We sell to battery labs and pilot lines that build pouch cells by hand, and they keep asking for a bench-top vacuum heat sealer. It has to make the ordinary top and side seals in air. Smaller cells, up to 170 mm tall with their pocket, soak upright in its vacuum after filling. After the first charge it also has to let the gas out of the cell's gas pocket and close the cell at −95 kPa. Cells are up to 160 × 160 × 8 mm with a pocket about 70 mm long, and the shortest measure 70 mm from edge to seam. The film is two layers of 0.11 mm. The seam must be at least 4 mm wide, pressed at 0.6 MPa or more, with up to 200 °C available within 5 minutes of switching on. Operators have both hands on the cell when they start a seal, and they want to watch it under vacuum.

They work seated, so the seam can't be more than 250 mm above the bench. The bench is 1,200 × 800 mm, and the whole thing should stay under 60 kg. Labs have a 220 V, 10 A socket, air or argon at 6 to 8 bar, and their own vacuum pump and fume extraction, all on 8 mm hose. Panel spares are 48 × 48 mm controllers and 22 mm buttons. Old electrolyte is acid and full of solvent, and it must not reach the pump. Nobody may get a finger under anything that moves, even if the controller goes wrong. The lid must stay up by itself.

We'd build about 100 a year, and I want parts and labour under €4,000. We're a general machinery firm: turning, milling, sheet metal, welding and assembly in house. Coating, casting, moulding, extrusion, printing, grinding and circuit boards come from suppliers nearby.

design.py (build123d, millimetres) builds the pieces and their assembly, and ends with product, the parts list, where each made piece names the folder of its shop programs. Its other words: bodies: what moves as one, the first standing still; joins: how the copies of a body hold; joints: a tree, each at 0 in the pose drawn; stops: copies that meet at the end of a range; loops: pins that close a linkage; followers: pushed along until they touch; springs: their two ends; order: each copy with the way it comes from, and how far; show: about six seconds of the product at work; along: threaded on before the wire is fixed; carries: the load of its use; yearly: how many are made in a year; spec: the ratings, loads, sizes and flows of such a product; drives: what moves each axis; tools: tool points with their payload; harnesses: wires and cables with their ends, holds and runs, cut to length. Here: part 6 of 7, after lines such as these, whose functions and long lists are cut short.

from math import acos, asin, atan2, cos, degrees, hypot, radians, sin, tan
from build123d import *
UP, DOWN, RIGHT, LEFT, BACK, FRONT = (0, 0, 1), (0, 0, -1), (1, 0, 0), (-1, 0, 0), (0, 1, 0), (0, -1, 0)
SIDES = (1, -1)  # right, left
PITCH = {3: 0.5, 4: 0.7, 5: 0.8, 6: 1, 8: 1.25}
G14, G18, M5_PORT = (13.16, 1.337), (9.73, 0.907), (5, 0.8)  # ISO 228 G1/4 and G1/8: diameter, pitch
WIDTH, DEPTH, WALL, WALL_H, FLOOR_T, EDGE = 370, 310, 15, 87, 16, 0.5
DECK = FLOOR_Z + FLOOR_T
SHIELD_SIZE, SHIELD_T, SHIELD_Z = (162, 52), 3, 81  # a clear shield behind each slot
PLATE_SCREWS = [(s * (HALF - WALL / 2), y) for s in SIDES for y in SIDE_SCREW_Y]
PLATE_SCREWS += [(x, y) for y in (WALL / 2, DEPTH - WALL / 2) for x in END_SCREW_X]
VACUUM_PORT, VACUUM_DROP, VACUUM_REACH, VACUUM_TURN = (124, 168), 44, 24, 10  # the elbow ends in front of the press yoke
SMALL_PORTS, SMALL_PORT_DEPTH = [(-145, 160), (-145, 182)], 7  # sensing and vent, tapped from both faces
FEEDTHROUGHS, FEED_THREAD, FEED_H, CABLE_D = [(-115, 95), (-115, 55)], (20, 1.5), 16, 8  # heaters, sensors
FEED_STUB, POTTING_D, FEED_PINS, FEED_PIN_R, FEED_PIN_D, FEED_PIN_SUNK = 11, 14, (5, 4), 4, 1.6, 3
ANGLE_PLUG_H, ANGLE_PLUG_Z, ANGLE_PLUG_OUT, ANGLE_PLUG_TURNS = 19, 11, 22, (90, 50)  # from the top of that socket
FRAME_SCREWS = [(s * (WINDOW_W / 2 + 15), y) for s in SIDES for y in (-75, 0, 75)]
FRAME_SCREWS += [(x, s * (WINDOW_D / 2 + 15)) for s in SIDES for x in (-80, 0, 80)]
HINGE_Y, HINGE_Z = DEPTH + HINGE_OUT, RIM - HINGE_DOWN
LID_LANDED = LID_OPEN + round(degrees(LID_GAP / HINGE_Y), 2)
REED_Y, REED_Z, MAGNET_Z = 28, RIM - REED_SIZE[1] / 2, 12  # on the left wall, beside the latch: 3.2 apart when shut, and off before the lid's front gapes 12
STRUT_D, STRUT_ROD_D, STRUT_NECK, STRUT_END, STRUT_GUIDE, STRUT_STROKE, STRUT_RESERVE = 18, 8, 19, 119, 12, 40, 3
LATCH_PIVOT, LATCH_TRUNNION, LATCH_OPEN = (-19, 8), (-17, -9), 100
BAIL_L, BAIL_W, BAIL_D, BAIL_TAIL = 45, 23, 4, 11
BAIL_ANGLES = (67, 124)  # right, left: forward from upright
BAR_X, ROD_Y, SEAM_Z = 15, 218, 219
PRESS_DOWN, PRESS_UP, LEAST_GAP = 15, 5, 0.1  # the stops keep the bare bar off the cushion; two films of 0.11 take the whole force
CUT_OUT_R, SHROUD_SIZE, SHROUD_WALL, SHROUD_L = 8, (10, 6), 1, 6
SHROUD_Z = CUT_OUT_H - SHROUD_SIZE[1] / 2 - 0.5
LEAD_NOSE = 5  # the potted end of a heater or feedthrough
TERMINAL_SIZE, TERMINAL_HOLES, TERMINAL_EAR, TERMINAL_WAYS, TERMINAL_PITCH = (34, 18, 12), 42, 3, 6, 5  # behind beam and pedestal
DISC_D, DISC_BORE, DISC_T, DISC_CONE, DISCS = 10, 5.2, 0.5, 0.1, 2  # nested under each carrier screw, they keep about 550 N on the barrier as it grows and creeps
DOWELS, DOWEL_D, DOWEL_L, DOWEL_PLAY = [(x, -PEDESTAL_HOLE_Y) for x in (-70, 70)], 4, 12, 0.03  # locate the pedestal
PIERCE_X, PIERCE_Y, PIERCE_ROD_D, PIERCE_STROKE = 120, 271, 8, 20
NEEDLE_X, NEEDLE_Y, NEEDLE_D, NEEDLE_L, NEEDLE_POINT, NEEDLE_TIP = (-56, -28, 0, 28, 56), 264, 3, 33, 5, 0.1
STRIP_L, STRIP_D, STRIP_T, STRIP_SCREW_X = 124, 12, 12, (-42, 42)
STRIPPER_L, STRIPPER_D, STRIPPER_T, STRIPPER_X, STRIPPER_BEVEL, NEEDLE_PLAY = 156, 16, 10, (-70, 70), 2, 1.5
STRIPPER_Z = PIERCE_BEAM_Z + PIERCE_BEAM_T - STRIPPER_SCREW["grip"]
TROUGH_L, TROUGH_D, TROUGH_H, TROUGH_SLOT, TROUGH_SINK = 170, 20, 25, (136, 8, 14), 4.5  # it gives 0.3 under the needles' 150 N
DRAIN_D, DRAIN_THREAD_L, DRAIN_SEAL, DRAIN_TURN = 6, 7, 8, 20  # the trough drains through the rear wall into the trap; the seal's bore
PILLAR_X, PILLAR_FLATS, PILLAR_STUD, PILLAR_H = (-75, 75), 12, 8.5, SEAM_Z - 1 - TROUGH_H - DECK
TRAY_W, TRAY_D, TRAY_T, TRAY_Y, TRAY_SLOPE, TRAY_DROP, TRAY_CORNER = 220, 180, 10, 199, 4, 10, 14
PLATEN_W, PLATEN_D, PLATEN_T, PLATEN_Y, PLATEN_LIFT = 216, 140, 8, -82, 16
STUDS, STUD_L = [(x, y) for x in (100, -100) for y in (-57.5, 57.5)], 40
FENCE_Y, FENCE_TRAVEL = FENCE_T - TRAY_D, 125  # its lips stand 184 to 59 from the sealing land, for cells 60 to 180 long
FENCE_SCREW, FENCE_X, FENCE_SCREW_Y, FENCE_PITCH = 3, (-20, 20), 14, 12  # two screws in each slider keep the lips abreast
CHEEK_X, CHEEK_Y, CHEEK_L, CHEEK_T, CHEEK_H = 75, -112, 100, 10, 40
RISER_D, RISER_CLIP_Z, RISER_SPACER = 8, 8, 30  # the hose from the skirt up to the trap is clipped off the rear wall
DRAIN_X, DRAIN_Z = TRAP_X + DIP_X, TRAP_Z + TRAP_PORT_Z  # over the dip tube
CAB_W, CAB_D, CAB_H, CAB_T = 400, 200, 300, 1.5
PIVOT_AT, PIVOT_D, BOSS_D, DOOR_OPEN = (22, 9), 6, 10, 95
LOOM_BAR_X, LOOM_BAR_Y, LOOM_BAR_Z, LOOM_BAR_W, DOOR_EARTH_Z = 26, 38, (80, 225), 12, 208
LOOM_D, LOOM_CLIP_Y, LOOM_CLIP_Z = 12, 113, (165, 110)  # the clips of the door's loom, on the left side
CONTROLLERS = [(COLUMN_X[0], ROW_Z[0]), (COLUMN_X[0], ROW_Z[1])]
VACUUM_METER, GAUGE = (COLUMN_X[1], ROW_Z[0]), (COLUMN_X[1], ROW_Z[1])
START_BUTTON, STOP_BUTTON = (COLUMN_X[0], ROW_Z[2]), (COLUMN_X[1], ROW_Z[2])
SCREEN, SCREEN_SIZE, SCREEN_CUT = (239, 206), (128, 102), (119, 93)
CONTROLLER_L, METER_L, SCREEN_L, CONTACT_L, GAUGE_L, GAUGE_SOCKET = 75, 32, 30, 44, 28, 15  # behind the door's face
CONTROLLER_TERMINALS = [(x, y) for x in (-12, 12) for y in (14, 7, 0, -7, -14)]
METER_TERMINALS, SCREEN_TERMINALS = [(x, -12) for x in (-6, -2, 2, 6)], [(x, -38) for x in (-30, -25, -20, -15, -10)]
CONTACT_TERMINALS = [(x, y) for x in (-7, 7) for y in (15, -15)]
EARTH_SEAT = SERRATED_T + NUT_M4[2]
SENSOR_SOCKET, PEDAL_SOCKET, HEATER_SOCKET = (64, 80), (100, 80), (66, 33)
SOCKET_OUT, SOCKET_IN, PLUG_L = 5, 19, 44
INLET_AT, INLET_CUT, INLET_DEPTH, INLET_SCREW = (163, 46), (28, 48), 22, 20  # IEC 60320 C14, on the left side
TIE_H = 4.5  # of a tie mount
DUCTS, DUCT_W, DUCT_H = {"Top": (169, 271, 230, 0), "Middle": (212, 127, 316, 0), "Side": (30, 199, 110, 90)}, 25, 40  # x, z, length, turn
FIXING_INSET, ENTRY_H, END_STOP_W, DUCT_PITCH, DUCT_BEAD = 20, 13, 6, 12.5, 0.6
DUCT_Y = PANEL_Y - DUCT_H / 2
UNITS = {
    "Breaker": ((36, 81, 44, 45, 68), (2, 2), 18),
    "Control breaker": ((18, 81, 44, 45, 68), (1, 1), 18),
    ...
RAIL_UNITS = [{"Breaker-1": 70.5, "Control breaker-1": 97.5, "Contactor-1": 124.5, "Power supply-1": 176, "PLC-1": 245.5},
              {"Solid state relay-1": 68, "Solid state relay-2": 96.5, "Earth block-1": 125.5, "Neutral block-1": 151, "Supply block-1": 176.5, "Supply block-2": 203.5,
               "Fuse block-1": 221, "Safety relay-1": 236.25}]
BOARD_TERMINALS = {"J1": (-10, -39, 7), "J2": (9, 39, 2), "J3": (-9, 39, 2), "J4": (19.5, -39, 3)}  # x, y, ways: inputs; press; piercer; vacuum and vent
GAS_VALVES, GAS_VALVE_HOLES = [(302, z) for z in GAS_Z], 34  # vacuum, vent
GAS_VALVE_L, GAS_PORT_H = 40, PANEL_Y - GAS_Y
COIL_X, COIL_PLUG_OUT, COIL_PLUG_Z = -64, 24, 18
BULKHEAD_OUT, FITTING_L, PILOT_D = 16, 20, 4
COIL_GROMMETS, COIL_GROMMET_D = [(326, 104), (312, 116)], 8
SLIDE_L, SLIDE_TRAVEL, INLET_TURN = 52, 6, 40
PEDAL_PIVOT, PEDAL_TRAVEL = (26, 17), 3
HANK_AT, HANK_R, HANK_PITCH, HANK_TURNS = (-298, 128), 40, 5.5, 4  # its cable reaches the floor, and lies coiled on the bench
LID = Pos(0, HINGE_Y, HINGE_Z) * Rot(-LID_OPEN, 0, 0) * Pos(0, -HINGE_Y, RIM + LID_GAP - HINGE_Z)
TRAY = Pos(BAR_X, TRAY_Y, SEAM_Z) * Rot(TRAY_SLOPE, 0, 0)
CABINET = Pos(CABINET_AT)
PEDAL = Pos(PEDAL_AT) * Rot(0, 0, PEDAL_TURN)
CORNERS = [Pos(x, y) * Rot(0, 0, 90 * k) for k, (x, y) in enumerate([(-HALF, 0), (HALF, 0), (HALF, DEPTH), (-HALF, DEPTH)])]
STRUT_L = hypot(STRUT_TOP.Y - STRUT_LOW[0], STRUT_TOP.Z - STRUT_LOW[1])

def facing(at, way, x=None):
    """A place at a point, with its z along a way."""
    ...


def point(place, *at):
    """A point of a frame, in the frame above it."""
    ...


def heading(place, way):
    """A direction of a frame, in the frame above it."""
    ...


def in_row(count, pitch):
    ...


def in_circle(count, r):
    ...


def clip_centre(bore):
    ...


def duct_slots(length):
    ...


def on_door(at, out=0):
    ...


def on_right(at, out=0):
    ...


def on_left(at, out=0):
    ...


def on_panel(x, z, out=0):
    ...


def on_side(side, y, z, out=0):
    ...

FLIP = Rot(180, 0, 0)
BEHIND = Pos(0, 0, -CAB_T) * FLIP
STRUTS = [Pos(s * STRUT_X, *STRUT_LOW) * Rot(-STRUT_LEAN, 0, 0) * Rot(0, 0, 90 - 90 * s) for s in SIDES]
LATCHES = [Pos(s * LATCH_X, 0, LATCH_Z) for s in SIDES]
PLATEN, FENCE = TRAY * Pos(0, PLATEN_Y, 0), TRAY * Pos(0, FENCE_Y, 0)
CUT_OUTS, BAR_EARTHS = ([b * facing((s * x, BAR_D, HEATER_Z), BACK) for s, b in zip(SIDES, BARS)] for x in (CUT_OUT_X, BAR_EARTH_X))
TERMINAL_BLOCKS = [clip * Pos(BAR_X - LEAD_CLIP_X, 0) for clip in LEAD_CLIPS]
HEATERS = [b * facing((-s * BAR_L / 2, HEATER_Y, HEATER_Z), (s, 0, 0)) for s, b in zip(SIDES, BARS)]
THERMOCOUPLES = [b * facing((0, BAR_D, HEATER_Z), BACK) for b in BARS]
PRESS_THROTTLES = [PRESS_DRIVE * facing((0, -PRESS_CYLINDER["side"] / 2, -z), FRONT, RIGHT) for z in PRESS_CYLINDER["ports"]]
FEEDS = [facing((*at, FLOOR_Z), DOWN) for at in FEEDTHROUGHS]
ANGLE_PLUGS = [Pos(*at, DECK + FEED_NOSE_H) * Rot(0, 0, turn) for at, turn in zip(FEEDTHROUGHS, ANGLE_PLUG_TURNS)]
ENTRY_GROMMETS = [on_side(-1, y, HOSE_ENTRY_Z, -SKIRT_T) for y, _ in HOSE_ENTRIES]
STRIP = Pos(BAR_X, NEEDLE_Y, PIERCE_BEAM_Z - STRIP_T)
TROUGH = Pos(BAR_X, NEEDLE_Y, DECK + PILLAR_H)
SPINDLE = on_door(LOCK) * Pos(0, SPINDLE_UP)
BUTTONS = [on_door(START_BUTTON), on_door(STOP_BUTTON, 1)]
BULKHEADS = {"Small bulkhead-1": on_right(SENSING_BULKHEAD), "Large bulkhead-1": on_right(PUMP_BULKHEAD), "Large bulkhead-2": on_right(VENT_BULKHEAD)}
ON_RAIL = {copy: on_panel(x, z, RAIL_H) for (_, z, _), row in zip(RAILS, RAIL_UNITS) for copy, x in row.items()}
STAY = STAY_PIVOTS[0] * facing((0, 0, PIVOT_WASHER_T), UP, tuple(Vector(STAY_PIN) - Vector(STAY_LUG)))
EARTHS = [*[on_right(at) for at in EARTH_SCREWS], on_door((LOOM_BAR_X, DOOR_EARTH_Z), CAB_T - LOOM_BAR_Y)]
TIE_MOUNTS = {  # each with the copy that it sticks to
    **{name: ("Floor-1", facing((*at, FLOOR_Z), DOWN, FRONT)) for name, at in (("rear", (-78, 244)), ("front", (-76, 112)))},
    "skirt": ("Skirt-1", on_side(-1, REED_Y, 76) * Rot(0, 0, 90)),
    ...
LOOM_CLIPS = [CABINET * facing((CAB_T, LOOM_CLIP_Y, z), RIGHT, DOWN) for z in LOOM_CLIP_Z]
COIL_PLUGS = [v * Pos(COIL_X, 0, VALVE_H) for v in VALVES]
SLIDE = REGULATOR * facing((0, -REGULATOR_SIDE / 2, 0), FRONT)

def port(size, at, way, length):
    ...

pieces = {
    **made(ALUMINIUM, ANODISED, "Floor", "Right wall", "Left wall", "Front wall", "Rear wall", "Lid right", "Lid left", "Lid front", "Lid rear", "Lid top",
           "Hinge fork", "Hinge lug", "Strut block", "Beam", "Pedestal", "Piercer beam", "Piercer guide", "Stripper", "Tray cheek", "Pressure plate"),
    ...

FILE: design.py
pieces["Floor"]["threads"] = [*[port(6, (BAR_X + x, NEEDLE_Y, FLOOR_T), DOWN, PILLAR_STUD + 1.5) for x in PILLAR_X], port(G14, (*VACUUM_PORT, 0), UP, FLOOR_T),
                              *[port(G18, (*at, z), way, SMALL_PORT_DEPTH) for at in SMALL_PORTS for z, way in ((0, UP), (FLOOR_T, DOWN))]]
pieces["Rear wall"]["threads"] = [port(G18, (DRAIN_X, -WALL, DRAIN_Z - DECK), BACK, DRAIN_THREAD_L)]


def many(name, last, first=1):
    return [f"{name}-{k}" for k in range(first, last + 1)]


def nth(k, *names):
    return [f"{name}-{k}" for name in names]


def put(copies, way=None, travel=40):
    step = {"put": [copies] if isinstance(copies, str) else copies}
    return {**step, "from": list(way), "travel": travel} if way else step


def lead_in(copies, *path, **more):
    """The moves are counted from the place outward."""
    return {**put(copies), "path": [list(move) for move in path], **more}


def group(name, steps, way, travel):
    return [{"group": name, "steps": steps}, put("@" + name, way, travel)]


def both_sides(name, count=1, travel=40, first=1):
    """So many copies from the right, then as many from the left."""
    return [put(many(name, first + (k + 1) * count - 1, first + k * count), way, travel) for k, way in enumerate((RIGHT, LEFT))]


def ties_on(copy):
    return [f"Tie mount-{k}" for k, (on, _) in enumerate(TIE_MOUNTS.values(), 1) if on == copy]


def guide_steps(k, name, size):
    steps = [put(f"{name}-{k}"), put(f"{size} bush-{k}", UP, 25), put(f"{size} wiper-{k}", UP, 20), put(f"{size} bush-{k + 2}", DOWN, 25),
             put([f"{size} rod seal-{k}", f"{size} flange seal-{k}"], DOWN, 20)]
    return group(f"{name.lower()} {k}", steps, UP, 120)


def bar_steps(k, bar, way, holder):
    return [put(bar), put(f"Heater-{k}", LEFT, 210), put(many("Heater screw", 3 * k, 3 * k - 2), FRONT, 10), put(f"Thermocouple-{k}", BACK, 10),
            put(nth(k, "Thermal cut-out", "Bar earth washer"), BACK, 10), put([*many("Cut-out screw", 2 * k, 2 * k - 1), f"Bar earth screw-{k}"], BACK, 20),
            put(f"Bar carrier-{k}", way), put(many("Bar screw", 4 * k, 4 * k - 3), way), put(f"Heat barrier-{k}", way), put(holder, way),
            *[put(many("Disc spring", 3 * n + 3, 3 * n + 1), way, 60) for n in range(DISCS * (k - 1), DISCS * k)],
            put(many("Carrier screw", 3 * k, 3 * k - 2), way, 80), put(nth(k, "Lead clip", "Lead clip liner"), BACK), put(f"Terminal block-{k}", BACK),
            put([f"Clip screw-{k}", *many("Terminal screw", 2 * k, 2 * k - 1)], BACK)]


LID_UP, LID_FRONT, LID_BACK, TRAY_UP = heading(LID, UP), heading(LID, FRONT), heading(LID, BACK), heading(TRAY, UP)
HANDS = [(1, "right", RIGHT), (2, "left", LEFT)]

chamber_order = [
    put("Floor-1"),
    *group("walls", [put("Front wall-1"), put("Right wall-1", RIGHT), put("Rear wall-1", LEFT), put("Left wall-1", LEFT), *both_sides("Wall screw", 4)], UP, 40),
    put(many("Bonding washer", 4), DOWN), put(many("Floor screw", len(PLATE_SCREWS)), DOWN),
    put(["Vacuum elbow-1", *many("Floor elbow", 2)], DOWN), put([*many("Port filter", 2), "Vacuum filter-1"], UP, 100),
    put([*nth(1, "Feedthrough", "Potting"), *many("Feedthrough pin", FEED_PINS[0])], DOWN, 50),
    put([*nth(1, "Signal feedthrough", "Signal potting"), *many("Signal pin", FEED_PINS[1])], DOWN, 50), put(nth(1, "Power plug", "Signal plug"), UP, 100),
    *[step for k in (1, 2) for step in guide_steps(k, "Press guide", "Large") + guide_steps(k, "Piercer guide", "Small")],
    put(many("Guide screw", 16), UP, 100), put(many("Stop nut", 4, 3), UP, 100), put(many("Stop nut", 2), UP, 100),
    *[step for name in ("Press", "Piercer") for step in (put(nth(1, f"{name} cylinder", f"{name} piston"), DOWN), put(many(f"{name} cylinder screw", 4), DOWN, 70))],
    put([*nth(1, "Press throttle", "Pilot check"), *many("Piercer throttle", 2)], LEFT, 15),
    put([*many("Cylinder sensor", 2), *ties_on("Floor-1"), "Hose clip-3"], DOWN, 60),
    put(many("Pedestal dowel", len(DOWELS)), UP, 110),
    *[step for k in (1, 2) for step in group(f"press rod {k}", [put(f"Press rod-{k}"), put(f"Stop collar-{k}", UP, 100), put(f"Collar screw-{k}", FRONT)], UP, 180)],
    put(many("Piercer rod", 2), UP, 180),
    put(["Press yoke-1", "Piercer yoke-1"], DOWN),
    put(many("Large rod screw", 3, 2) + many("Small rod screw", 4, 3), DOWN), put(["Press shoulder screw-1", "Piercer shoulder screw-1"], DOWN),
    *group("upper bar", [*bar_steps(1, "Sealing bar-1", UP, "Beam-1"), put(many("Lock screw", 3), FRONT)], UP, 70),
    put(nth(1, "Large rod screw", "Beam shoulder screw"), UP),
    {"group": "lower bar", "steps": [*bar_steps(2, "Anvil bar-1", DOWN, "Pedestal-1"), put("Cushion-1", UP)]},
    lead_in("@lower bar", (0, 0, 7), (0, -42, 0), (0, 0, 150)), put(many("Pedestal screw", 4), UP, 180),
    put(nth(1, "Floor clip", "Floor clip liner"), UP, 100), put("Clip screw-3", UP, 100),
    put(many("Earth washer", 5, 4), DOWN, 100), put(many("Floor earth screw", 2), DOWN, 100),
    lead_in("Drain elbow-2", (0, -10, 0), (0, 0, 150)), put(many("Trough pillar", 2), UP, 110),
    *group("trough", [put("Trough-1"), put("Drain elbow-1", DOWN)], UP, 130), put(many("Trough screw", 2), UP, 110),
    *group("piercer head", [put("Piercer beam-1"), put(["Needle strip-1", *many("Stripper washer", 2)], DOWN), put(many("Strip screw", 2), UP),
                            put(many("Needle", len(NEEDLE_X)), DOWN), put(many("Needle screw", len(NEEDLE_X)), BACK),
                            put(many("Stripper spring", 2), DOWN), put("Stripper-1", DOWN), put(many("Stripper screw", 2), UP, 60)], UP, 80),
    put(many("Small rod screw", 2), UP),
    put(many("Tray bracket", 2), UP, 100), put(many("Bracket screw", 4), UP, 100),
    *group("tray", [put("Tray-1"), put(many("Tray cheek", 2), heading(TRAY, DOWN)), put(many("Tray screw", 4), TRAY_UP),
                    put([*many("Tray stud", 4), "Nut bar-1"], heading(TRAY, DOWN), 50), put(many("Cell fence", 2), TRAY_UP), put(many("Fence screw", 4), TRAY_UP)], UP, 150),
    *[lead_in(many("Thumb screw", 2 * k, 2 * k - 1), (42 * way[0], 0, 0), (0, 0, 160)) for k, _, way in HANDS],
    put("Pressure plate-1", TRAY_UP), put("Bow handle-2", TRAY_UP), put(many("Handle screw", 4, 3), TRAY_UP), put(many("Wing nut", 4), TRAY_UP),
    put("Soak holder-1", UP, 110), put("Holder spring-1", UP, 110), put(many("Holder screw", 2), UP, 110),
    *group("base", [put("Skirt-1"), put("Skirt back-1", BACK), put(many("Foot plate", 4), DOWN), put(many("Corner plate", 4), UP),
                    *[lead_in(f"Foot nut-{k}", (0, 0, 10), heading(c, (50, 50, 0)), (0, 0, -40)) for k, c in enumerate(CORNERS, 1)],
                    *both_sides("Shield stud", 4), lead_in("Slot shield-1", (-20, 0, 0), (0, 0, 80)),
                    {"group": "left shield", "steps": [put("Hose shield-1"), put(["Bundle grommet-1", *many("Hose grommet", 2)], LEFT)]},
                    lead_in("@left shield", (20, 0, 0), (0, 0, 80)),
                    *[lead_in(many(name, 4 * k, 4 * k - 3), (-20 * way[0], 0, 0), (0, 0, 80)) for name in ("Shield washer", "Shield nut") for k, _, way in HANDS],
                    put([*nth(1, "Cable gland", "Sensor gland"), *ties_on("Skirt-1")], LEFT), lead_in(many("Gland nut", 2), (15, 0, 0), (0, 0, -80)),
                    lead_in(many("Guard nut", 4), (0, -20, 0), (0, 0, -120)), put("Guard grommet-1", BACK)], DOWN, 120),
    put(many("Bonding washer", 12, 9), DOWN, 120), put(many("Base screw", 4), DOWN, 120),
    put("Rear guard-1", BACK), put(many("Guard washer", 4), BACK), put(many("Guard screw", 4), BACK),
    put([*many("Hinge fork", 2), "Earth washer-6"], BACK), put([*many("Fork screw", 4), "Lid earth screw-1"], BACK),
    *group("trap", [put("Trap head-1"), put("Dip tube-1", DOWN), *both_sides("Trap fitting"), put("Drain seal-1", FRONT),
                    *group("pot", [put("Trap pot-1"), put("Trap seal-1", UP)], DOWN, 20)], BACK, 40),
    put(many("Trap screw", 2), BACK, 70), *[put(copy, BACK) for copy in nth(1, "Riser spacer", "Riser clip", "Riser screw")],
    put("Rim seal-1", UP, 120),
    *both_sides("Carrying handle"), *both_sides("Carrying screw", 2),
    put(["Lid sensor-1", *ties_on("Left wall-1")], LEFT), put(many("Sensor screw", 2), LEFT),
    put("Hot surface sign-1", FRONT),
    *[put(nth(k, "Latch base", "Latch lever", "Latch grip", "Catch tip", "Latch bail"), FRONT) for k in (1, 2)],
    *[lead_in(many("Latch screw", 4 * k - 1 - s, 4 * k - 2 - s), (0, -9, 0), (20 * s, 0, 0), (0, -90, 0),
              aside={copy: [0, -20, 0] for copy in nth(k, "Latch lever", "Latch grip", "Catch tip", "Latch bail")}) for k in (1, 2) for s in SIDES],
]
lid_order = [
    *group("lid", [
        put("Lid front-1"), put("Lid right-1", RIGHT), put("Lid rear-1", LEFT), put("Lid left-1", LEFT), *both_sides("Lid screw", 6),
        put("Lid top-1", LID_UP), put(many("Bonding washer", 8, 5), LID_UP), put(many("Top screw", len(PLATE_SCREWS)), LID_UP),
        *[put(copy, LID_UP) for copy in ("Window gasket-1", "Pane-1", "Window gasket-2", "Window frame-1")], put(many("Window screw", len(FRAME_SCREWS)), LID_UP),
        put(["Bow handle-1", *many("Keeper", 2)], LID_FRONT), put(many("Handle screw", 2) + many("Keeper screw", 4), LID_FRONT),
        put([*many("Hinge lug", 2), "Earth washer-7"], LID_BACK), *both_sides("Hinge bush"), put([*many("Lug screw", 4), "Lid earth screw-2"], LID_BACK),
        put("Sensor magnet-1", LEFT), put(many("Sensor screw", 4, 3), LEFT)], UP, 120),
    put(many("Hinge washer", 4), BACK, 30), *both_sides("Hinge pin"), put(many("Hinge clip", 2), BACK, 15),
    put(["Strut block-1", "Strut block-3"], RIGHT), put(["Strut block-2", "Strut block-4"], LEFT),
    *both_sides("Block screw", 2), *both_sides("Block screw", 2, first=5),
    # The ball studs are screwed in first, and the gas spring is then snapped on them
    *[put([*nth(k, "Strut rod", "Strut tube", "Strut socket", "Ball stud"), f"Ball stud-{k + 2}"], way) for k, _, way in HANDS],
]
door_front = [nth(1, "Temperature controller", "Controller display"), nth(2, "Temperature controller", "Controller display"),
              nth(1, "Vacuum meter", "Meter display"), nth(1, "Touchscreen", "Touch glass"), nth(1, "Gauge", "Gauge dial", "Gauge pointer", "Gauge lens")]
door_back = [*many("Controller clip", 2), *nth(1, "Meter clip", "Screen clip", "Gauge clip", "Lock clip"), *many("Contact block", 2)]
door = [*nth(1, "Door", "Start bezel", "Stop legend", "Stop bezel", "Lock housing", "Gauge connector", "Loom bar", "Stay lug"), *door_back,
        *[copy for unit in door_front for copy in unit], *nth(3, "Earth screw", "Earth washer", "Earth nut", "Door pivot"), "Earth nut-5", "Pivot washer-2",
        *many("Door elbow", 2), *ties_on("Door-1")]
door_handle = nth(1, "Lock lever", "Lock button", "Lock cam", "Cam screw")
door_open = dict.fromkeys(door + nth(1, "Lock lever", "Lock button", "Start button", "Stop button", "Door stay"), [0, -150, 0])
FROM_INSIDE_RIGHT = (-30, 0, 0), (0, 0, 8), (0, -220, 0)
rail_units = {f"{name} rail-1": [*row, *many("End stop", 2 * k, 2 * k - 1)] for k, (name, row) in enumerate(zip(("Upper", "Lower"), RAIL_UNITS), 1)}
cabinet_order = [
    put("Cabinet bottom-1"), put("Door boss-1", UP), put("Cabinet shell-1", UP), put("Door stop-1", LEFT),
    *group("roof", [put("Cabinet top-1"), put("Door boss-2", DOWN), put(many("Manifold nut", 4), DOWN)], UP, 40),
    lead_in(many("Hanger nut", 2), *FROM_INSIDE_RIGHT), put(many("Plate standoff", 4), BACK, 15), put(many("Cabinet pad", 4), DOWN, 10),
    *group("panel", [
        put("Mounting plate-1"), put(many("Board standoff", 4), BACK), put([*rail_units, *[f"{name} duct-1" for name in DUCTS], *nth(1, "Gas valve", "Vent valve")], FRONT),
        put(["Pump elbow-1", "Vent elbow-1"], LEFT),
        put(many("Rail screw", 4) + many("Duct screw", 6) + many("Gas valve screw", 4), FRONT, 70), put("Relay board-1", FRONT), put(many("Board screw", 4), FRONT),
        *[put(copy, FRONT) for row in rail_units.values() for copy in row]], FRONT, 220),
    put(many("Plate screw", 4), FRONT, 200), put(many("Port extension", 2), RIGHT, 100), put(["Vacuum fitting-1", "Vent fitting-1"], RIGHT),
    put(many("Loom screw", 2), LEFT), *[lead_in(many(name, 2), (30, 0, 0), (0, -200, 0)) for name in ("Loom clip", "Loom nut")],
    lead_in(ties_on("Cabinet top-1"), (0, 0, -20), (0, -200, 0)),
    lead_in(["Stay bracket-1", *ties_on("Cabinet bottom-1")], (0, 0, 20), (0, -200, 0)),
    put(many("Stay screw", 2), DOWN), lead_in(many("Stay nut", 2), (0, 0, 20), (0, -200, 0)),
    put([*many("Earth screw", 2), *BULKHEADS], RIGHT),
    *[put(nth(1, f"{name} socket", f"{name} insert"), RIGHT) for name in ("Small", "Pedal", "Large")],
    lead_in(many("Earth washer", 2), *FROM_INSIDE_RIGHT),
    lead_in([*many("Earth nut", 2), *nth(1, "Small socket nut", "Pedal socket nut", "Large socket nut")], *FROM_INSIDE_RIGHT), lead_in("Earth nut-4", *FROM_INSIDE_RIGHT),
    lead_in(["Small bulkhead nut-1", *many("Large bulkhead nut", 2)], (-23, 0, 0), (0, -220, 0)),
    put("Mains inlet-1", LEFT), put(many("Inlet screw", 2), LEFT),
    lead_in(many("Inlet nut", 2), (8, 0, 0), (0, 0, 45), (20, 0, 0), (0, -200, 0)),
    put(many("Coil grommet", 2), UP), put("Manifold-1", UP), put(many("Manifold screw", 4), UP),
    put([*many("Silencer", 2), "Manifold plug-1"], FRONT), put(many("Manifold plug", 3, 2), BACK), put("Air elbow-3", BACK),
    *[put(nth(k, "Valve body", "Valve cap", "Valve coil", "Coil plug"), UP) for k in (1, 2)],
    put(many("Valve screw", 4), UP, 50), *[put(copy, UP) for copy in many("Valve elbow", 4)],
    put(many("Hose clip", 2), RIGHT), put("Regulator hanger-1", RIGHT), put(many("Hanger screw", 2), RIGHT),
    *group("air set", [put(["Regulator-1", "Filter bowl-1"]), put("Regulator plug-1", RIGHT), put(["Slide valve-1", "Slide sleeve-1"], FRONT),
                       put("Air elbow-1", FRONT), put("Air elbow-2", BACK)], DOWN, 42),
    put("Regulator ring-1", UP), lead_in("Gauge fitting-1", (-44, 0, 0), (0, -200, 0)),
    lead_in(["Pivot washer-1", "Pivot washer-3"], (0, 0, 10), (0, -100, 0)),
    *group("door", [
        put("Door-1"), put(["Loom bar-1", "Stay lug-1"], BACK), lead_in("Earth screw-3", (0, -14, 0), (40, 0, 0), (0, 40, 0)),
        put(["Earth washer-3", *ties_on("Door-1")], BACK), put("Earth nut-3", BACK), put("Earth nut-5", BACK),
        put("Pivot washer-2", BACK), put("Door stay-1", BACK), put("Door pivot-3", UP, 15),
        *[put(unit, FRONT, 90) for unit in door_front], put("Stop legend-1", FRONT), put(["Start bezel-1", "Start button-1"], FRONT),
        put(["Stop bezel-1", "Stop button-1"], FRONT), put(nth(1, "Lock housing", "Lock lever", "Lock button"), FRONT), put(door_back, BACK, 90),
        put("Gauge connector-1", BACK, 90), put(many("Door elbow", 2), BACK)], FRONT, 100),
    *[lead_in(f"Door pivot-{k}", (0, 0, 25 * s), (0, -40, 0), (-80, 0, 0), aside=door_open) for k, s in ((1, 1), (2, -1))],
    *[lead_in(copy, (0, 0, lift), (0, -50, 0), (0, 0, 300), aside=door_open) for copy, lift in (("Door pivot-4", 15), ("Stay nut-3", -8))],
    *[lead_in(copy, (0, 12, 0), (-60, 0, 0), (0, -60, 0), (0, 0, 200), aside=door_open) for copy in ("Lock cam-1", "Cam screw-1")],
    put(nth(1, "Small plug", "Pedal plug", "Large plug"), RIGHT, 20),
]
duct_covers = [lead_in(f"{name} duct cover-1", (0, -175, 0), (0, 0, 200), aside=dict.fromkeys([*door_open, *door_handle], [0, -150, 0])) for name in DUCTS]
base_cover = [put("Base plate-1", DOWN), put(many("Foot", 4), DOWN), put(many("Foot screw", 4), DOWN)]

bodies = {
    "frame": ["Floor-1"],
    "lid": [*nth(1, "Lid right", "Lid left", "Lid front", "Lid rear", "Lid top", "Pane", "Window frame", "Bow handle", "Sensor magnet"),
            *many("Lid screw", 12), *many("Top screw", len(PLATE_SCREWS)), *many("Window gasket", 2), *many("Window screw", len(FRAME_SCREWS)),
            *many("Handle screw", 2), *many("Hinge lug", 2), *many("Hinge bush", 2), *many("Lug screw", 4), *many("Strut block", 4, 3),
            *many("Block screw", 8, 5), *many("Ball stud", 4, 3), *many("Keeper", 2), *many("Keeper screw", 4), *many("Sensor screw", 4, 3),
            "Lid earth screw-2", "Earth washer-7", *many("Bonding washer", 8, 5)],
    "press head": [*nth(1, "Beam", "Press piston", "Press yoke", "Press shoulder screw", "Sealing bar", "Bar carrier", "Heat barrier", "Heater", "Thermocouple"),
                   *nth(1, "Thermal cut-out", "Bar earth washer", "Bar earth screw", "Lead clip", "Lead clip liner", "Clip screw", "Terminal block"),
                   *many("Cut-out screw", 2), *many("Terminal screw", 2),
                   *many("Press rod", 2), *many("Large rod screw", 3), "Beam shoulder screw-1", *many("Stop collar", 2), *many("Collar screw", 2), *many("Lock screw", 3),
                   *many("Bar screw", 4), *many("Carrier screw", 3), *many("Disc spring", 3 * DISCS), *many("Heater screw", 3)],
    "piercer": [*nth(1, "Piercer beam", "Piercer piston", "Piercer yoke", "Piercer shoulder screw", "Needle strip"), *many("Piercer rod", 2), *many("Small rod screw", 4),
                *many("Strip screw", 2), *many("Needle", len(NEEDLE_X)), *many("Needle screw", len(NEEDLE_X)), *many("Stripper washer", 2), *many("Stripper spring", 2)],
    "stripper": ["Stripper-1", *many("Stripper screw", 2)],
    "tray": ["Tray-1", *many("Tray cheek", 2), *many("Thumb screw", 4), *many("Tray screw", 4), *many("Tray stud", 4)],
    "fence": [*many("Cell fence", 2), "Nut bar-1", *many("Fence screw", 4)],
    "pressure plate": ["Pressure plate-1", "Bow handle-2", *many("Handle screw", 4, 3)],
    **{copy.lower(): [copy] for copy in many("Wing nut", 4)},
    **{f"{hand} strut tube": nth(k, "Strut tube", "Strut socket") for k, hand, _ in HANDS},
    **{f"{hand} strut rod": nth(k, "Strut rod") for k, hand, _ in HANDS},
    **{f"{hand} lever": nth(k, "Latch lever", "Latch grip", "Catch tip") for k, hand, _ in HANDS},
    **{f"{hand} bail": nth(k, "Latch bail") for k, hand, _ in HANDS},
    "door": door,
    "door stay": ["Door stay-1"],
    "door handle": door_handle,
    "start button": ["Start button-1"],
    "stop button": ["Stop button-1"],
    "air sleeve": ["Slide sleeve-1"],
    "treadle": ["Treadle-1"],
}


def joint(name, kind, on, moves, at, axis, span, **more):
    return {"name": name, "type": kind, "on": on, "moves": moves, "at": list(at), "axis": list(axis), **({"range": list(span)} if span else {}), **more}


NUT_TURN, NUT_OFF = (round(360 * lift / PITCH[4]) for lift in (PLATEN_LIFT, STUD_L - TRAY_T - PLATEN_T + 1))
NUTS_RAISED = {f"wing nut {k}": NUT_TURN for k, _ in enumerate(STUDS, 1)}
STRIPPER_GIVE = PIERCE_STROKE - (STRIPPER_Z - STRIPPER_T - TROUGH.position.Z - TROUGH_H)
# The stop nuts, the trap's pot, the regulator's knob, the speed controllers' needles and the switches' toggles are set by hand too, and have no joint
joints = [
    joint("press", "slide", "frame", "press head", (0, ROD_Y, DECK), DOWN, (-PRESS_UP, PRESS_DOWN)),
    joint("pierce", "slide", "frame", "piercer", (0, PIERCE_Y, DECK), DOWN, (0, PIERCE_STROKE)),
    joint("stripper", "slide", "piercer", "stripper", point(STRIP, 0, 0, STRIP_T), UP, (0, STRIPPER_GIVE)),  # as far as the trough lifts it; its springs allow 5 more
    # Under vacuum the shut lid's pins sink by LID_GAP in their slots; this play has no joint
    # The gas springs' thrust keeps the lid against its stop, not their friction, and both their ends are balls
    joint("lid", "hinge", "frame", "lid", (0, HINGE_Y, HINGE_Z), RIGHT, (0, LID_LANDED), holds_by=["Strut tube-1", "Strut rod-1"]),
    *[joint(f"{hand} strut swing", "hinge", "lid", f"{hand} strut tube", point(STRUTS[k - 1], 0, 0, STRUT_L), RIGHT, None) for k, hand, _ in HANDS],
    *[joint(f"{hand} strut", "slide", f"{hand} strut tube", f"{hand} strut rod", point(STRUTS[k - 1], 0, 0, STRUT_L - STRUT_END), heading(STRUTS[0], UP),
            (-STRUT_RESERVE, STRUT_STROKE - STRUT_RESERVE)) for k, hand, _ in HANDS],
    # A shut lever stays over centre, behind its safety catch
    *[joint(f"{hand} latch", "hinge", "frame", f"{hand} lever", point(LATCHES[k - 1], 0, *LATCH_PIVOT), LEFT, (0, LATCH_OPEN), holds_by="hand") for k, hand, _ in HANDS],
    *[joint(f"{hand} bail", "hinge", f"{hand} lever", f"{hand} bail", point(LATCHES[k - 1], 0, *LATCH_TRUNNION), LEFT,
            (BAIL_ANGLES[k - 1] - BAIL_ANGLES[1], BAIL_ANGLES[k - 1]), holds_by="hand") for k, hand, _ in HANDS],
    joint("tray height", "slide", "frame", "tray", point(TRAY, 0, CHEEK_Y, 0), DOWN, (0, TRAY_DROP), holds_by=["Thumb screw-1", "Tray bracket-1"]),
    *[joint(f"wing nut {k}", "screw", "tray", f"wing nut-{k}", point(PLATEN, x, y, PLATEN_T), TRAY_UP, (0, NUT_OFF), pitch=PITCH[4], comes_out=True)
      for k, (x, y) in enumerate(STUDS, 1)],
    joint("plate lift", "slide", "tray", "pressure plate", point(PLATEN, 0, 0, 0), TRAY_UP, (0, PLATEN_LIFT), holds_by="hand", after=NUTS_RAISED),  # pushed to the left it lifts right off
    joint("fence", "slide", "tray", "fence", point(FENCE, 0, FENCE_SCREW_Y, -TRAY_T / 2), heading(TRAY, BACK), (0, FENCE_TRAVEL), holds_by=["Nut bar-1", "Tray-1"]),
    joint("door", "hinge", "frame", "door", point(CABINET, *PIVOT_AT, CAB_H / 2), DOWN, (0, DOOR_OPEN), after={"door handle": 90}),
    joint("stay", "hinge", "door", "door stay", point(STAY, 0, 0, CAB_T / 2), UP, None),
    # Handle, buttons, sleeve and pedal are held or returned by their own springs, detents and seals; the handle is first let out by its button
    joint("door handle", "hinge", "door", "door handle", point(SPINDLE, 0, 0, 0), FRONT, (0, 90), holds_by=["Lock lever-1", "Lock housing-1"]),
    joint("start", "slide", "door", "start button", point(BUTTONS[0], 0, 0, 0), BACK, (0, 3)),
    joint("stop", "slide", "door", "stop button", point(BUTTONS[1], 0, 0, 0), BACK, (0, 4)),
    joint("air", "slide", "frame", "air sleeve", point(SLIDE, 0, 0, SLIDE_L / 2), BACK, (0, SLIDE_TRAVEL)),
    joint("pedal", "hinge", "frame", "treadle", point(PEDAL, 0, *PEDAL_PIVOT), heading(PEDAL, RIGHT), (0, PEDAL_TRAVEL), holds_by=["Treadle-1", "Pedal base-1"]),
]


def latches(lever):
    """The levers lifted so far, with the bails over their keepers."""
    trunnion = (Pos(0, *LATCH_PIVOT) * Rot(-lever, 0, 0) * Pos(0, *LATCH_PIVOT).inverse() * Pos(0, *LATCH_TRUNNION)).position
    lean = degrees(asin((LATCH_TRUNNION[0] - trunnion.Y) / BAIL_L))
    return {f"{hand} {name}": round(value, 1) for k, hand, _ in HANDS for name, value in (("latch", lever), ("bail", BAIL_ANGLES[k - 1] - lever + lean))}


def end_on(copy, by, place, at, out, **more):
    return {"on": copy, "by": by, "at": point(place, *at), "out": heading(place, out), **more}


def elbow_end(copy, place, size):
    return end_on(copy, "fitting", place, (size["reach"], 0, size["rise"]), RIGHT)


def fitting_end(copy, place):
    return end_on(copy, "fitting", place, (0, 0, FITTING_L), UP)


def bulkhead_end(copy, side):
    """side: 1 outside the cabinet, -1 inside."""
    return end_on(copy, "fitting", BULKHEADS[copy], (0, 0, side * BULKHEAD_OUT), (0, 0, side))


def plug_end(name, at):
    return end_on(f"{name} insert-1", {"Large": "M23", "Small": "M17", "Pedal": "M12 2"}[name], on_right(at), (0, 0, SOCKET_OUT + PLUG_L), UP,
                  drawn=f"{name} plug-1", fitted_in_place=True)  # soldered on after the cable is threaded


def angled_end(k, copy, drawn):
    place = ANGLE_PLUGS[k]
    return end_on(copy, f"M17 {FEED_PINS[k]}", place, (ANGLE_PLUG_OUT, 0, ANGLE_PLUG_Z), UP, drawn=drawn, exit=heading(place, RIGHT))


def terminals(copy, by, place, spots, names):
    """Wires that leave a face along its z, at spots x, y."""
    middle = [sum(values) / len(spots) for values in zip(*spots)]
    return end_on(copy, by, place, (*middle, 0), UP, pins={str(name): point(place, x, y, 0) for name, (x, y) in zip(names, spots)})


def solder_pins(copy, face, count, r):
    return terminals(copy, "solder", face, in_circle(count, r), range(1, count + 1))


def potted_leads(k, copy):
    return terminals(copy, "mould", FEEDS[k] * Pos(0, 0, FEED_H), [(x, -y) for x, y in in_circle(FEED_PINS[k], FEED_PIN_R)], range(1, FEED_PINS[k] + 1))


def rail_terminals(copy, side, names):
    """side: 1 above, -1 below."""
    size, ways, pitch = UNITS[copy.split("-")[0]]
    face = ON_RAIL[copy] * facing((0, side * size[1] / 2, ENTRY_H), (0, side, 0))
    return terminals(copy, "ferrule", face, [(x, 0) for x in in_row(ways[side < 0], pitch)], names.split())


def door_terminals(copy, at, depth, spots, names):
    return terminals(copy, "ferrule", on_door(at, -depth) * FLIP, [(x, -y) for x, y in spots], names.split())


def board_terminals(ref):
    return {"board": "Relay board-1", "ref": ref, "out": UP if BOARD_TERMINALS[ref][1] > 0 else DOWN}


def earth_ring(k, out):
    return {**end_on(f"Earth screw-{k}", "ring M4", EARTHS[k - 1] * BEHIND, (0, 0, EARTH_SEAT), UP), "out": out, "row": heading(EARTHS[k - 1], DOWN)}


def single(name, kind, d, a, b, *way, after=None, holds=None, **more):
    """One cable or hose from end a to end b."""
    return {"name": name, **({"after": after} if after else {}), "ends": {"a": a, "b": b}, "holds": holds or {}, "runs": [["a", *way, "b"]],
            "cables": [{"kind": kind, "d": d, "from": "a", "to": "b", **more}]}

def cores(amps, *nets, first=1):
    """Nets with their colours, on pins in a row."""
    return [[net, str(first + k), str(1 + k), colour, 0 if net == "PE" else amps] for k, (net, colour) in enumerate(nets)]


def wires(size, amps, **nets):
    """Each net as chains of terminals, parted by commas; where two wires share a terminal they have a twin ferrule."""
    return [[net, a, b, size, amps] for net, chains in nets.items() for chain in chains.split(",") for a, b in zip(chain.split(), chain.split()[1:])]


def sleeved(*way):
    return {"via": list(way), "cover": "sleeve"}


def wrapped(*way):
    return {"via": list(way), "cover": "spiral"}


def held_by(copy, place, at, along):
    return {"by": copy, "at": point(place, *at), "along": heading(place, along)}


def clip_hold(copy, place, bore):
    return held_by(copy, place, clip_centre(bore), RIGHT)


def entry_hold(copy, k):
    return held_by(copy, ENTRY_GROMMETS[k], (0, 0, -SHIELD_T / 2), DOWN)


def gland_hold(copy, place):
    return held_by(copy, place, (0, 0, 9), DOWN)


def tie(name, bundle):
    place = TIE_MOUNTS[name][1]
    return {"tie": f"Tie mount-{list(TIE_MOUNTS).index(name) + 1}", "at": point(place, 0, 0, TIE_H + bundle / 2), "along": heading(place, RIGHT)}


def ties(bundle, *names):
    return {name: tie(name, bundle) for name in names}


def cab(*at):
    return point(CABINET, *at)


def breakout(at, along):
    return {"at": cab(*at), "along": along}


def ducted(name, *branches):
    """The breakouts and runs of a level duct. A branch is an x, and its way from the nearest slot on."""
    middle, z, length, _ = DUCTS[name]
    holds, runs = {}, []
    for x, *way in branches:
        k, slot = min(enumerate(duct_slots(length), 1), key=lambda slot: abs(middle + slot[1] - x))
        holds[f"{name}{k}"] = breakout((middle + slot, DUCT_Y, z), RIGHT)
        runs.append([f"{name}{k}", *way])
    first, *others = holds
    trunk = [item for a, b in zip(holds, others) for item in (holds[b]["at"][0] - holds[a]["at"][0], b)]
    return holds, [{"via": [first, *trunk], "in": f"{name} duct-1"}, *runs]


HEATER_AMPS, MAINS_AMPS = 3.6, 7.7
HOSE_6, HOSE_8 = ("white PU hose 6x4", 6), ("white PU hose 8x5", 8)
VACUUM_HOSE = "white soft polyethylene hose 8x6", RISER_D  # polyethylene bears the electrolyte
HEATER_CORES = ("L1", "brown"), ("NH", "blue"), ("L2", "black"), ("NH", "grey"), ("PE", "green-yellow")
LID_CORES = ("S11", "5", "brown"), ("S12", "6", "white"), ("S21", "10", "black"), ("S22", "11", "blue")  # net, pin of the sensor plug, colour
LID_COUPLING = {"by": "M8 4", "at": point(on_side(-1, REED_Y, 121), 0, 0, 6.5)}
PROBE_CABLE = {"kind": "2x0.2 flexible type K thermocouple cable, twisted, PTFE", "d": 2.2}
PROBE_EXTENSION = {"kind": "2x0.2 flexible screened type K compensating cable, PTFE", "d": 2.6}
LAST_IN_CABINET, BASE_OPEN = "Cam screw-1", "@cabinet"
PRESS_PORTS = list(zip(nth(1, "Press throttle", "Pilot check"), PRESS_THROTTLES))
HANK = [point(Pos(*HANK_AT) * Rot(0, 0, -45 * k), -HANK_R, 0, HANK_PITCH * (k / 8 + 0.5)) for k in range(8 * HANK_TURNS, -1, -1)]


def slack(left, right, rear, d):
    """A line's spare length, which lies on the bench in a U between and behind the two units."""
    r = (right - left) / 2
    return [point(Pos(left + r, rear - r, d / 2) * Rot(0, 0, -turn), -r, 0, 0) for turn in range(0, 181, 45)]


def bar_ends(k, side):
    entries = TERMINAL_BLOCKS[k - 1] * facing((0, TERMINAL_SIZE[1] / 2, TERMINAL_SIZE[2] / 2), BACK)
    return {f"block{k}": terminals(f"Terminal block-{k}", "ferrule", entries, [(x, 0) for x in in_row(TERMINAL_WAYS, TERMINAL_PITCH)], "1a 1b 2a 2b 3a 3b".split()),
            f"heater{k}": end_on(f"Heater-{k}", "lead", HEATERS[k - 1], (0, 0, -LEAD_NOSE), DOWN, row=UP, pitch=3),
            f"cutout{k}": end_on(f"Thermal cut-out-{k}", "lead", CUT_OUTS[k - 1], (0, -CUT_OUT_R, SHROUD_Z), FRONT, row=RIGHT, pitch=3),
            f"earth{k}": end_on(f"Bar earth screw-{k}", "ring M3", BAR_EARTHS[k - 1], (0, 0, 0), (-side, 0, 0), row=BACK),
            f"probe{k}": end_on(f"Thermocouple-{k}", "lead", THERMOCOUPLES[k - 1], (-4 * side, 0, 7), (-side, 0, 0))}


def bar_wires(k):
    """The leads of cut-out and heater end in the terminal block, so that each is changed alone."""
    return [*wires("1.0 mm2 PTFE flex brown", HEATER_AMPS, **{f"L{k}": f"power.{2 * k - 1} block{k}.1a, block{k}.1b cutout{k}.1"}),
            *wires("1.0 mm2 PTFE flex black", HEATER_AMPS, **{f"H{k}": f"cutout{k}.2 block{k}.2a, block{k}.2b heater{k}.1"}),
            *wires("1.0 mm2 PTFE flex blue", HEATER_AMPS, NH=f"heater{k}.2 block{k}.3a, block{k}.3b power.{2 * k}"),
            *wires("1.0 mm2 PTFE flex green-yellow", 0, PE=f"power.5 earth{k}.1")]


def coil_cable(k, name, ref, wrap_end, wrapped_way, bare_way):
    """From a valve's plug, at first in spiral wrap, through the roof to the relay board."""
    return {"name": f"{name} coil cable",
            "ends": {"coil": end_on(f"Coil plug-{k}", "lead", COIL_PLUGS[k - 1], (COIL_PLUG_OUT, 0, COIL_PLUG_Z), RIGHT), "board": board_terminals(ref)},
            "holds": {"wrap": breakout(wrap_end, (-0.2, 0.55, -0.8)), "roof": held_by(f"Coil grommet-{k}", CABINET, (*COIL_GROMMETS[k - 1], CAB_H - CAB_T / 2), DOWN)},
            "runs": [wrapped("coil", *wrapped_way, "wrap"), ["wrap", *bare_way, "board"]],
            "cables": [{"kind": "2x0.5 flexible cable", "d": 4, "from": "coil", "to": "board", "cores": cores(0.13, (name.upper(), "brown"), ("M", "blue"))}]}


TOP_HOLDS, TOP_RUNS = ducted(
    "Top", (70, 28, "breaker_in"), (97, 28, "fuse_in"), (124, 28, "contactor_in"), (176, 25, "supply_out"), (176, 80, cab(234, DUCT_Y, 271), cab(244, DUCT_Y, 260), "plc_in"))
MIDDLE_HOLDS, MIDDLE_RUNS = ducted(
    "Middle", (68, 110, cab(66, 158, 108), cab(48, 160, 98), cab(48, 163, 66), "inlet"), (70, 28, "breaker_out"), (70, 25, "ssr1"), (97, 30, "fuse_out"),
    (97, 48, cab(112, DUCT_Y, 129), cab(121, DUCT_Y, 140), "contactor_out"),
    (97, 25, "ssr2"), (128, 43, "earth"), (153, 43, "neutral"), (168, 149, cab(168, 156, 106), cab(168, 145, 30), "drop1", 64, "floor1"), (176, 24, "supply_in"),
    (177, 44, "plus"), (203, 43, "minus"), (221, 34, "feed_in"), (230, 28, "guard_out"), (230, 31, cab(242, DUCT_Y, 136), "plc_out"),
    (256, 140, cab(256, 160, 102), cab(254, 144, 26), "drop2", 55, "floor3"), (280, 105, cab(281, 150, 106), cab(280, 144, 76), cab(274, 140, 62), "vacuum"),
    (305, 33, "vent"), (319, 28, "board_in"), (319, 48, cab(336, DUCT_Y, 128), cab(344, 172, 140), "board_out"))

# Supplies
#   220 V 50 Hz, 7.7 A: mains inlet with switch, breaker C10 with 30 mA trip, contactor, two solid state relays, large socket, heater cable, feedthrough, sealed plug, two terminal blocks, two cut-outs, two heaters of 800 W.
#   220 V, 0.4 A: control breaker C3, for the power supply and the two temperature controllers.
#   24 V, 1.5 A (net P24; its return M is earthed): power supply, for the PLC, touchscreen and vacuum meter; behind the stop button for the contactor's coil (RUN);
#   behind a fuse of 0.5 A (U24) for the safety relay, the lid's switch and the cylinder sensors.
#   24 V for the valves: stop button (S24), a pole of the contactor (ON), relay board; for press and piercer also through the safety relay (LID).
#   Earth: mains inlet, earth block; from there the cabinet, the door, and by the heater cable a screw under the chamber's floor; from the floor the base, the walls,
#   the lid and, by a second screw and the feedthrough's earth pin, both bars.
#   Air or argon, 5 to 8 bar: slide valve, regulator, gauge, supply hose, manifold, two 5/2 valves, cylinder hoses, speed controllers, pilot check.
#   Vacuum, -95 kPa: filter, floor elbow, trap, vacuum valve, pump bulkhead; the pump stands apart. The vent valve is shut only while it has current.
#   Vent: filter, floor elbow, vent valve, vent bulkhead, for a line to the fume extraction or to the glove box's dry gas; no port opens inside the cabinet.
#   Electrolyte: trough, drain hose, rear wall, trap.
# Drives and inputs
#   Press and piercer valves: PLC Q1 and Q2, relay board, coil cables. Vacuum and vent valves: PLC Q3 and Q4, relay board, their own leads.
#   Heaters: each controller reads its thermocouple by the sensor cable and drives its solid state relay.
#   PLC inputs 1 to 8: lid (safety relay), press down, piercer up (sensor cable), pedal (pedal cable), vacuum reached, vented (meter), bars at heat (controllers), contactor on.
#   The start button pulls the contactor in, which holds itself. The stop button, a controller's limit alarm or a power cut drops it until the next start:
#   the heaters go off, bar and needles rise, and the chamber is vented.
#   The safety relay watches both channels of the lid's switch, and stays off if one sticks or is shorted: with the lid up neither valve has current, whatever the PLC does.
cabinet_wiring = {
    "name": "Cabinet wiring", "after": LAST_IN_CABINET,  # every wire is rated 300 V or more, as mains and 24 V share the ducts
    "ends": {
        "inlet": terminals("Mains inlet-1", "spade 4.8", on_left(INLET_AT, -INLET_DEPTH) * FLIP, [(-7, -6), (7, -6), (0, 6)], ("L", "N", "PE")),
        "breaker_in": rail_terminals("Breaker-1", 1, "1 3"), "breaker_out": rail_terminals("Breaker-1", -1, "2 4"),
        "fuse_in": rail_terminals("Control breaker-1", 1, "1"), "fuse_out": rail_terminals("Control breaker-1", -1, "2"),
        "contactor_in": rail_terminals("Contactor-1", 1, "1 3 5 7 A1"), "contactor_out": rail_terminals("Contactor-1", -1, "2 4 6 8 A2"),
        "supply_out": rail_terminals("Power supply-1", 1, "P M"), "supply_in": rail_terminals("Power supply-1", -1, "L N"),
        "plc_in": rail_terminals("PLC-1", 1, "P M I1 I2 I3 I4 I5 I6 I7 I8"), "plc_out": rail_terminals("PLC-1", -1, "A B SG Q1 Q2 Q3 Q4"),
        **{f"ssr{k}": rail_terminals(f"Solid state relay-{k}", 1, "L T A1 A2") for k in (1, 2)},
        "earth": rail_terminals("Earth block-1", 1, "1 2 3 4 5"), "neutral": rail_terminals("Neutral block-1", 1, "1 2 3 4"),
        "plus": rail_terminals("Supply block-1", 1, "1 2 3 4 5 6"), "minus": rail_terminals("Supply block-2", 1, "1 2 3 4 5 6"),
        "feed_in": rail_terminals("Fuse block-1", 1, "1"), "feed_out": rail_terminals("Fuse block-1", -1, "2"),
        "guard_in": rail_terminals("Safety relay-1", -1, "A1 S11 S12 S21 S22"), "guard_out": rail_terminals("Safety relay-1", 1, "A2 13 14 23 24"),
        "board_in": board_terminals("J1"), "board_out": board_terminals("J4"),
        "vacuum": end_on("Gas valve-1", "lead", on_panel(*GAS_VALVES[0]), (-15, 0, GAS_PORT_H + 26), LEFT, row=UP, pitch=3),
        "vent": end_on("Vent valve-1", "lead", on_panel(*GAS_VALVES[1]), (0, 13, GAS_PORT_H + 15), BACK, row=RIGHT, pitch=3),
        "heaters": solder_pins("Large insert-1", on_right(HEATER_SOCKET, -SOCKET_IN) * FLIP, 5, 7),
        "sensors": solder_pins("Small insert-1", on_right(SENSOR_SOCKET, -SOCKET_IN) * FLIP, 12, 6),
        "pedal": solder_pins("Pedal insert-1", on_right(PEDAL_SOCKET, -SOCKET_IN) * FLIP, 2, 3),
        "shell": earth_ring(2, BACK), "door": earth_ring(3, DOWN),
        **{f"control{k}": door_terminals(f"Temperature controller-{k}", at, CONTROLLER_L, CONTROLLER_TERMINALS, "L N 11 12 23 A1 A2 KP KM 24") for k, at in enumerate(CONTROLLERS, 1)},
        "meter": door_terminals("Vacuum meter-1", VACUUM_METER, METER_L, METER_TERMINALS, "P M Q1 Q2"),
        "screen": door_terminals("Touchscreen-1", SCREEN, SCREEN_L, SCREEN_TERMINALS, "P M A B SG"),
        "start": door_terminals("Contact block-1", START_BUTTON, CAB_T + CONTACT_L - 3, CONTACT_TERMINALS[:2], "13 14"),
        "stop": door_terminals("Contact block-2", STOP_BUTTON, CAB_T + CONTACT_L - 3, CONTACT_TERMINALS, "11 12 21 22")},
    "holds": {
        **TOP_HOLDS, **MIDDLE_HOLDS, "corner": breakout((34, 165, 266), (0.6, 0, 0.8)),
        **{f"wall{k}": clip_hold(f"Loom clip-{k}", place, LOOM_D) for k, place in enumerate(LOOM_CLIPS, 1)},
        **ties(9, "drop1", "floor1", "floor2"), **ties(6, "drop2", "floor3", "screen_tie"),
        "mains": breakout((335, 60, 14), RIGHT), "signals": breakout((345, 82, 55), UP),
        **{f"bar{k}": {"tie": "Loom bar-1", "at": cab(LOOM_BAR_X, LOOM_BAR_Y + 6, z), "along": UP} for k, z in enumerate((92, 165), 1)},
        **{f"door{k}": breakout((LOOM_BAR_X, LOOM_BAR_Y + 6, z), UP) for k, z in enumerate((108, 132, 180), 1)},
        "buttons": breakout((90, 58, 114), RIGHT)},
    "runs": [
        *TOP_RUNS, *MIDDLE_RUNS,
        {"via": ["Middle1", 167, cab(36, DUCT_Y, 133), cab(30, DUCT_Y, 160), cab(30, DUCT_Y, 240), "corner"], "in": "Side duct-1"}, ["corner", 37, "Top1"],
        ["floor1", 107, "floor2", 31, "mains"], ["mains", 52, "heaters"], ["mains", 75, cab(385, 52, 10), "shell"],
        ["drop2", 60, cab(244, 152, 8), "guard_in"], ["drop2", 75, cab(230, 150, 8), "feed_out"],
        ["floor3", 75, "signals"], ["signals", 51, "sensors"], ["signals", 55, "pedal"],
        wrapped("corner", 140, cab(24, 140, 268), cab(14, 126, 225), "wall1", 55, "wall2", 190, cab(14, 124, 66), cab(20, 85, 32), cab(26, 46, 66), "bar1"),
        wrapped("bar1", 16, "door1", 24, "door2", 33, "bar2", 15, "door3"),
        ["door1", 70, cab(50, 54, 115), "buttons"], ["buttons", 60, cab(66, 64, 98), "start"], ["buttons", 70, cab(120, 68, 98), "stop"],
        ["buttons", 125, cab(150, 30, 117), "screen_tie", 95, cab(222, 30, 136), cab(222, 50, 156), "screen"],
        ["door2", 105, cab(28, 80, 142), cab(46, 102, 148), "control2"], ["door3", 115, cab(28, 78, 205), cab(46, 102, 222), "control1"],
        ["door3", 130, cab(70, 45, 188), cab(115, 48, 192), "meter"], ["door3", 17.5, "door"]],
    "wires": [
        *wires("1.5 mm2 green-yellow", 0, PE="inlet.PE earth.1, earth.2 shell.1, earth.3 heaters.5, earth.4 door.1"),
        *wires("1.5 mm2 brown", MAINS_AMPS, L="inlet.L breaker_in.1", LF="breaker_out.2 fuse_in.1 contactor_in.1", LH="contactor_out.2 ssr2.L ssr1.L"),
        *wires("1.5 mm2 blue", MAINS_AMPS, N="inlet.N breaker_in.3", NF="breaker_out.4 neutral.1, neutral.2 contactor_in.3"),
        *wires("1.5 mm2 black", HEATER_AMPS, L1="ssr1.T heaters.1", L2="ssr2.T heaters.3"),
        *wires("1.5 mm2 blue", HEATER_AMPS, NH="heaters.2 contactor_out.4 heaters.4"),
        *wires("0.75 mm2 red", 0.4, LC="supply_in.L fuse_out.2 control2.L control1.L"),
        *wires("0.75 mm2 blue", 0.4, NF="neutral.3 supply_in.N, neutral.4 control2.N control1.N"),
        *wires("0.5 mm2 violet", 1.5, P24="supply_out.P plus.1, plus.2 plc_in.P, plus.3 stop.21 screen.P stop.11 meter.P, plus.4 feed_in.1, plus.5 pedal.1, plus.6 guard_out.23",
               S24="stop.22 contactor_in.7", ON="plc_in.I8 contactor_out.8 board_in.1 guard_out.13", LID="guard_out.14 board_in.7"),
        *wires("0.5 mm2 violet", 0.1, U24="guard_in.A1 feed_out.2 sensors.9"),
        *wires("0.5 mm2 white", 1.5, M="supply_out.M minus.1, minus.2 plc_in.M, minus.3 screen.M meter.M, minus.4 contactor_out.A2, guard_out.A2 minus.5 board_in.2"),
        ["M>PE", "minus.6", "earth.5", "1.5 mm2 green-yellow", 0],
        *wires("0.5 mm2 orange", 0.2, RUN="stop.12 control1.11 control2.23", LIMIT="control1.12 control2.11", SAFE="control2.12 start.13 contactor_in.5",
               COIL="start.14 contactor_in.A1 contactor_out.6"),
        *wires("0.5 mm2 black", 0.25, VACUUM="board_out.1 vacuum.1", VENT="board_out.3 vent.1", M="vacuum.2 board_out.2 vent.2"),
        *wires("0.25 mm2 grey", 0.01, DOWN="sensors.7 plc_in.I2", UP="sensors.8 plc_in.I3", PEDAL="pedal.2 plc_in.I4",
               SHUT="guard_out.24 plc_in.I1", **{net: f"guard_in.{net} sensors.{pin}" for net, pin, _ in LID_CORES},
               EMPTY="meter.Q1 plc_in.I5", VENTED="meter.Q2 plc_in.I6", WARM="control2.24 control1.23", READY="control1.24 plc_in.I7",
               **{f"Q{k}": f"plc_out.Q{k} board_in.{k + 2}" for k in range(1, 5)},
               **{f"SSR{k}{pin}": f"control{k}.{pin} ssr{k}.{pin}" for k in (1, 2) for pin in ("A1", "A2")})],
    "cables": [  # they share the ducts with mains wires; the screens end on the sensor socket's earthed shell, by tails that aren't listed
        *[{**PROBE_EXTENSION, "from": "sensors", "to": f"control{k}", "cores": [[f"K{k}+", str(2 * k - 1), "KP", "green", 0], [f"K{k}-", str(2 * k), "KM", "white", 0]]} for k in (1, 2)],
        {"kind": "3x0.14 twisted cable", "d": 3.5, "from": "plc_out", "to": "screen",
         "cores": [[f"RS485{pin}", pin, pin, colour, 0.02] for pin, colour in (("A", "white"), ("B", "brown"), ("SG", "green"))]}],
}
harnesses = [
    cabinet_wiring,
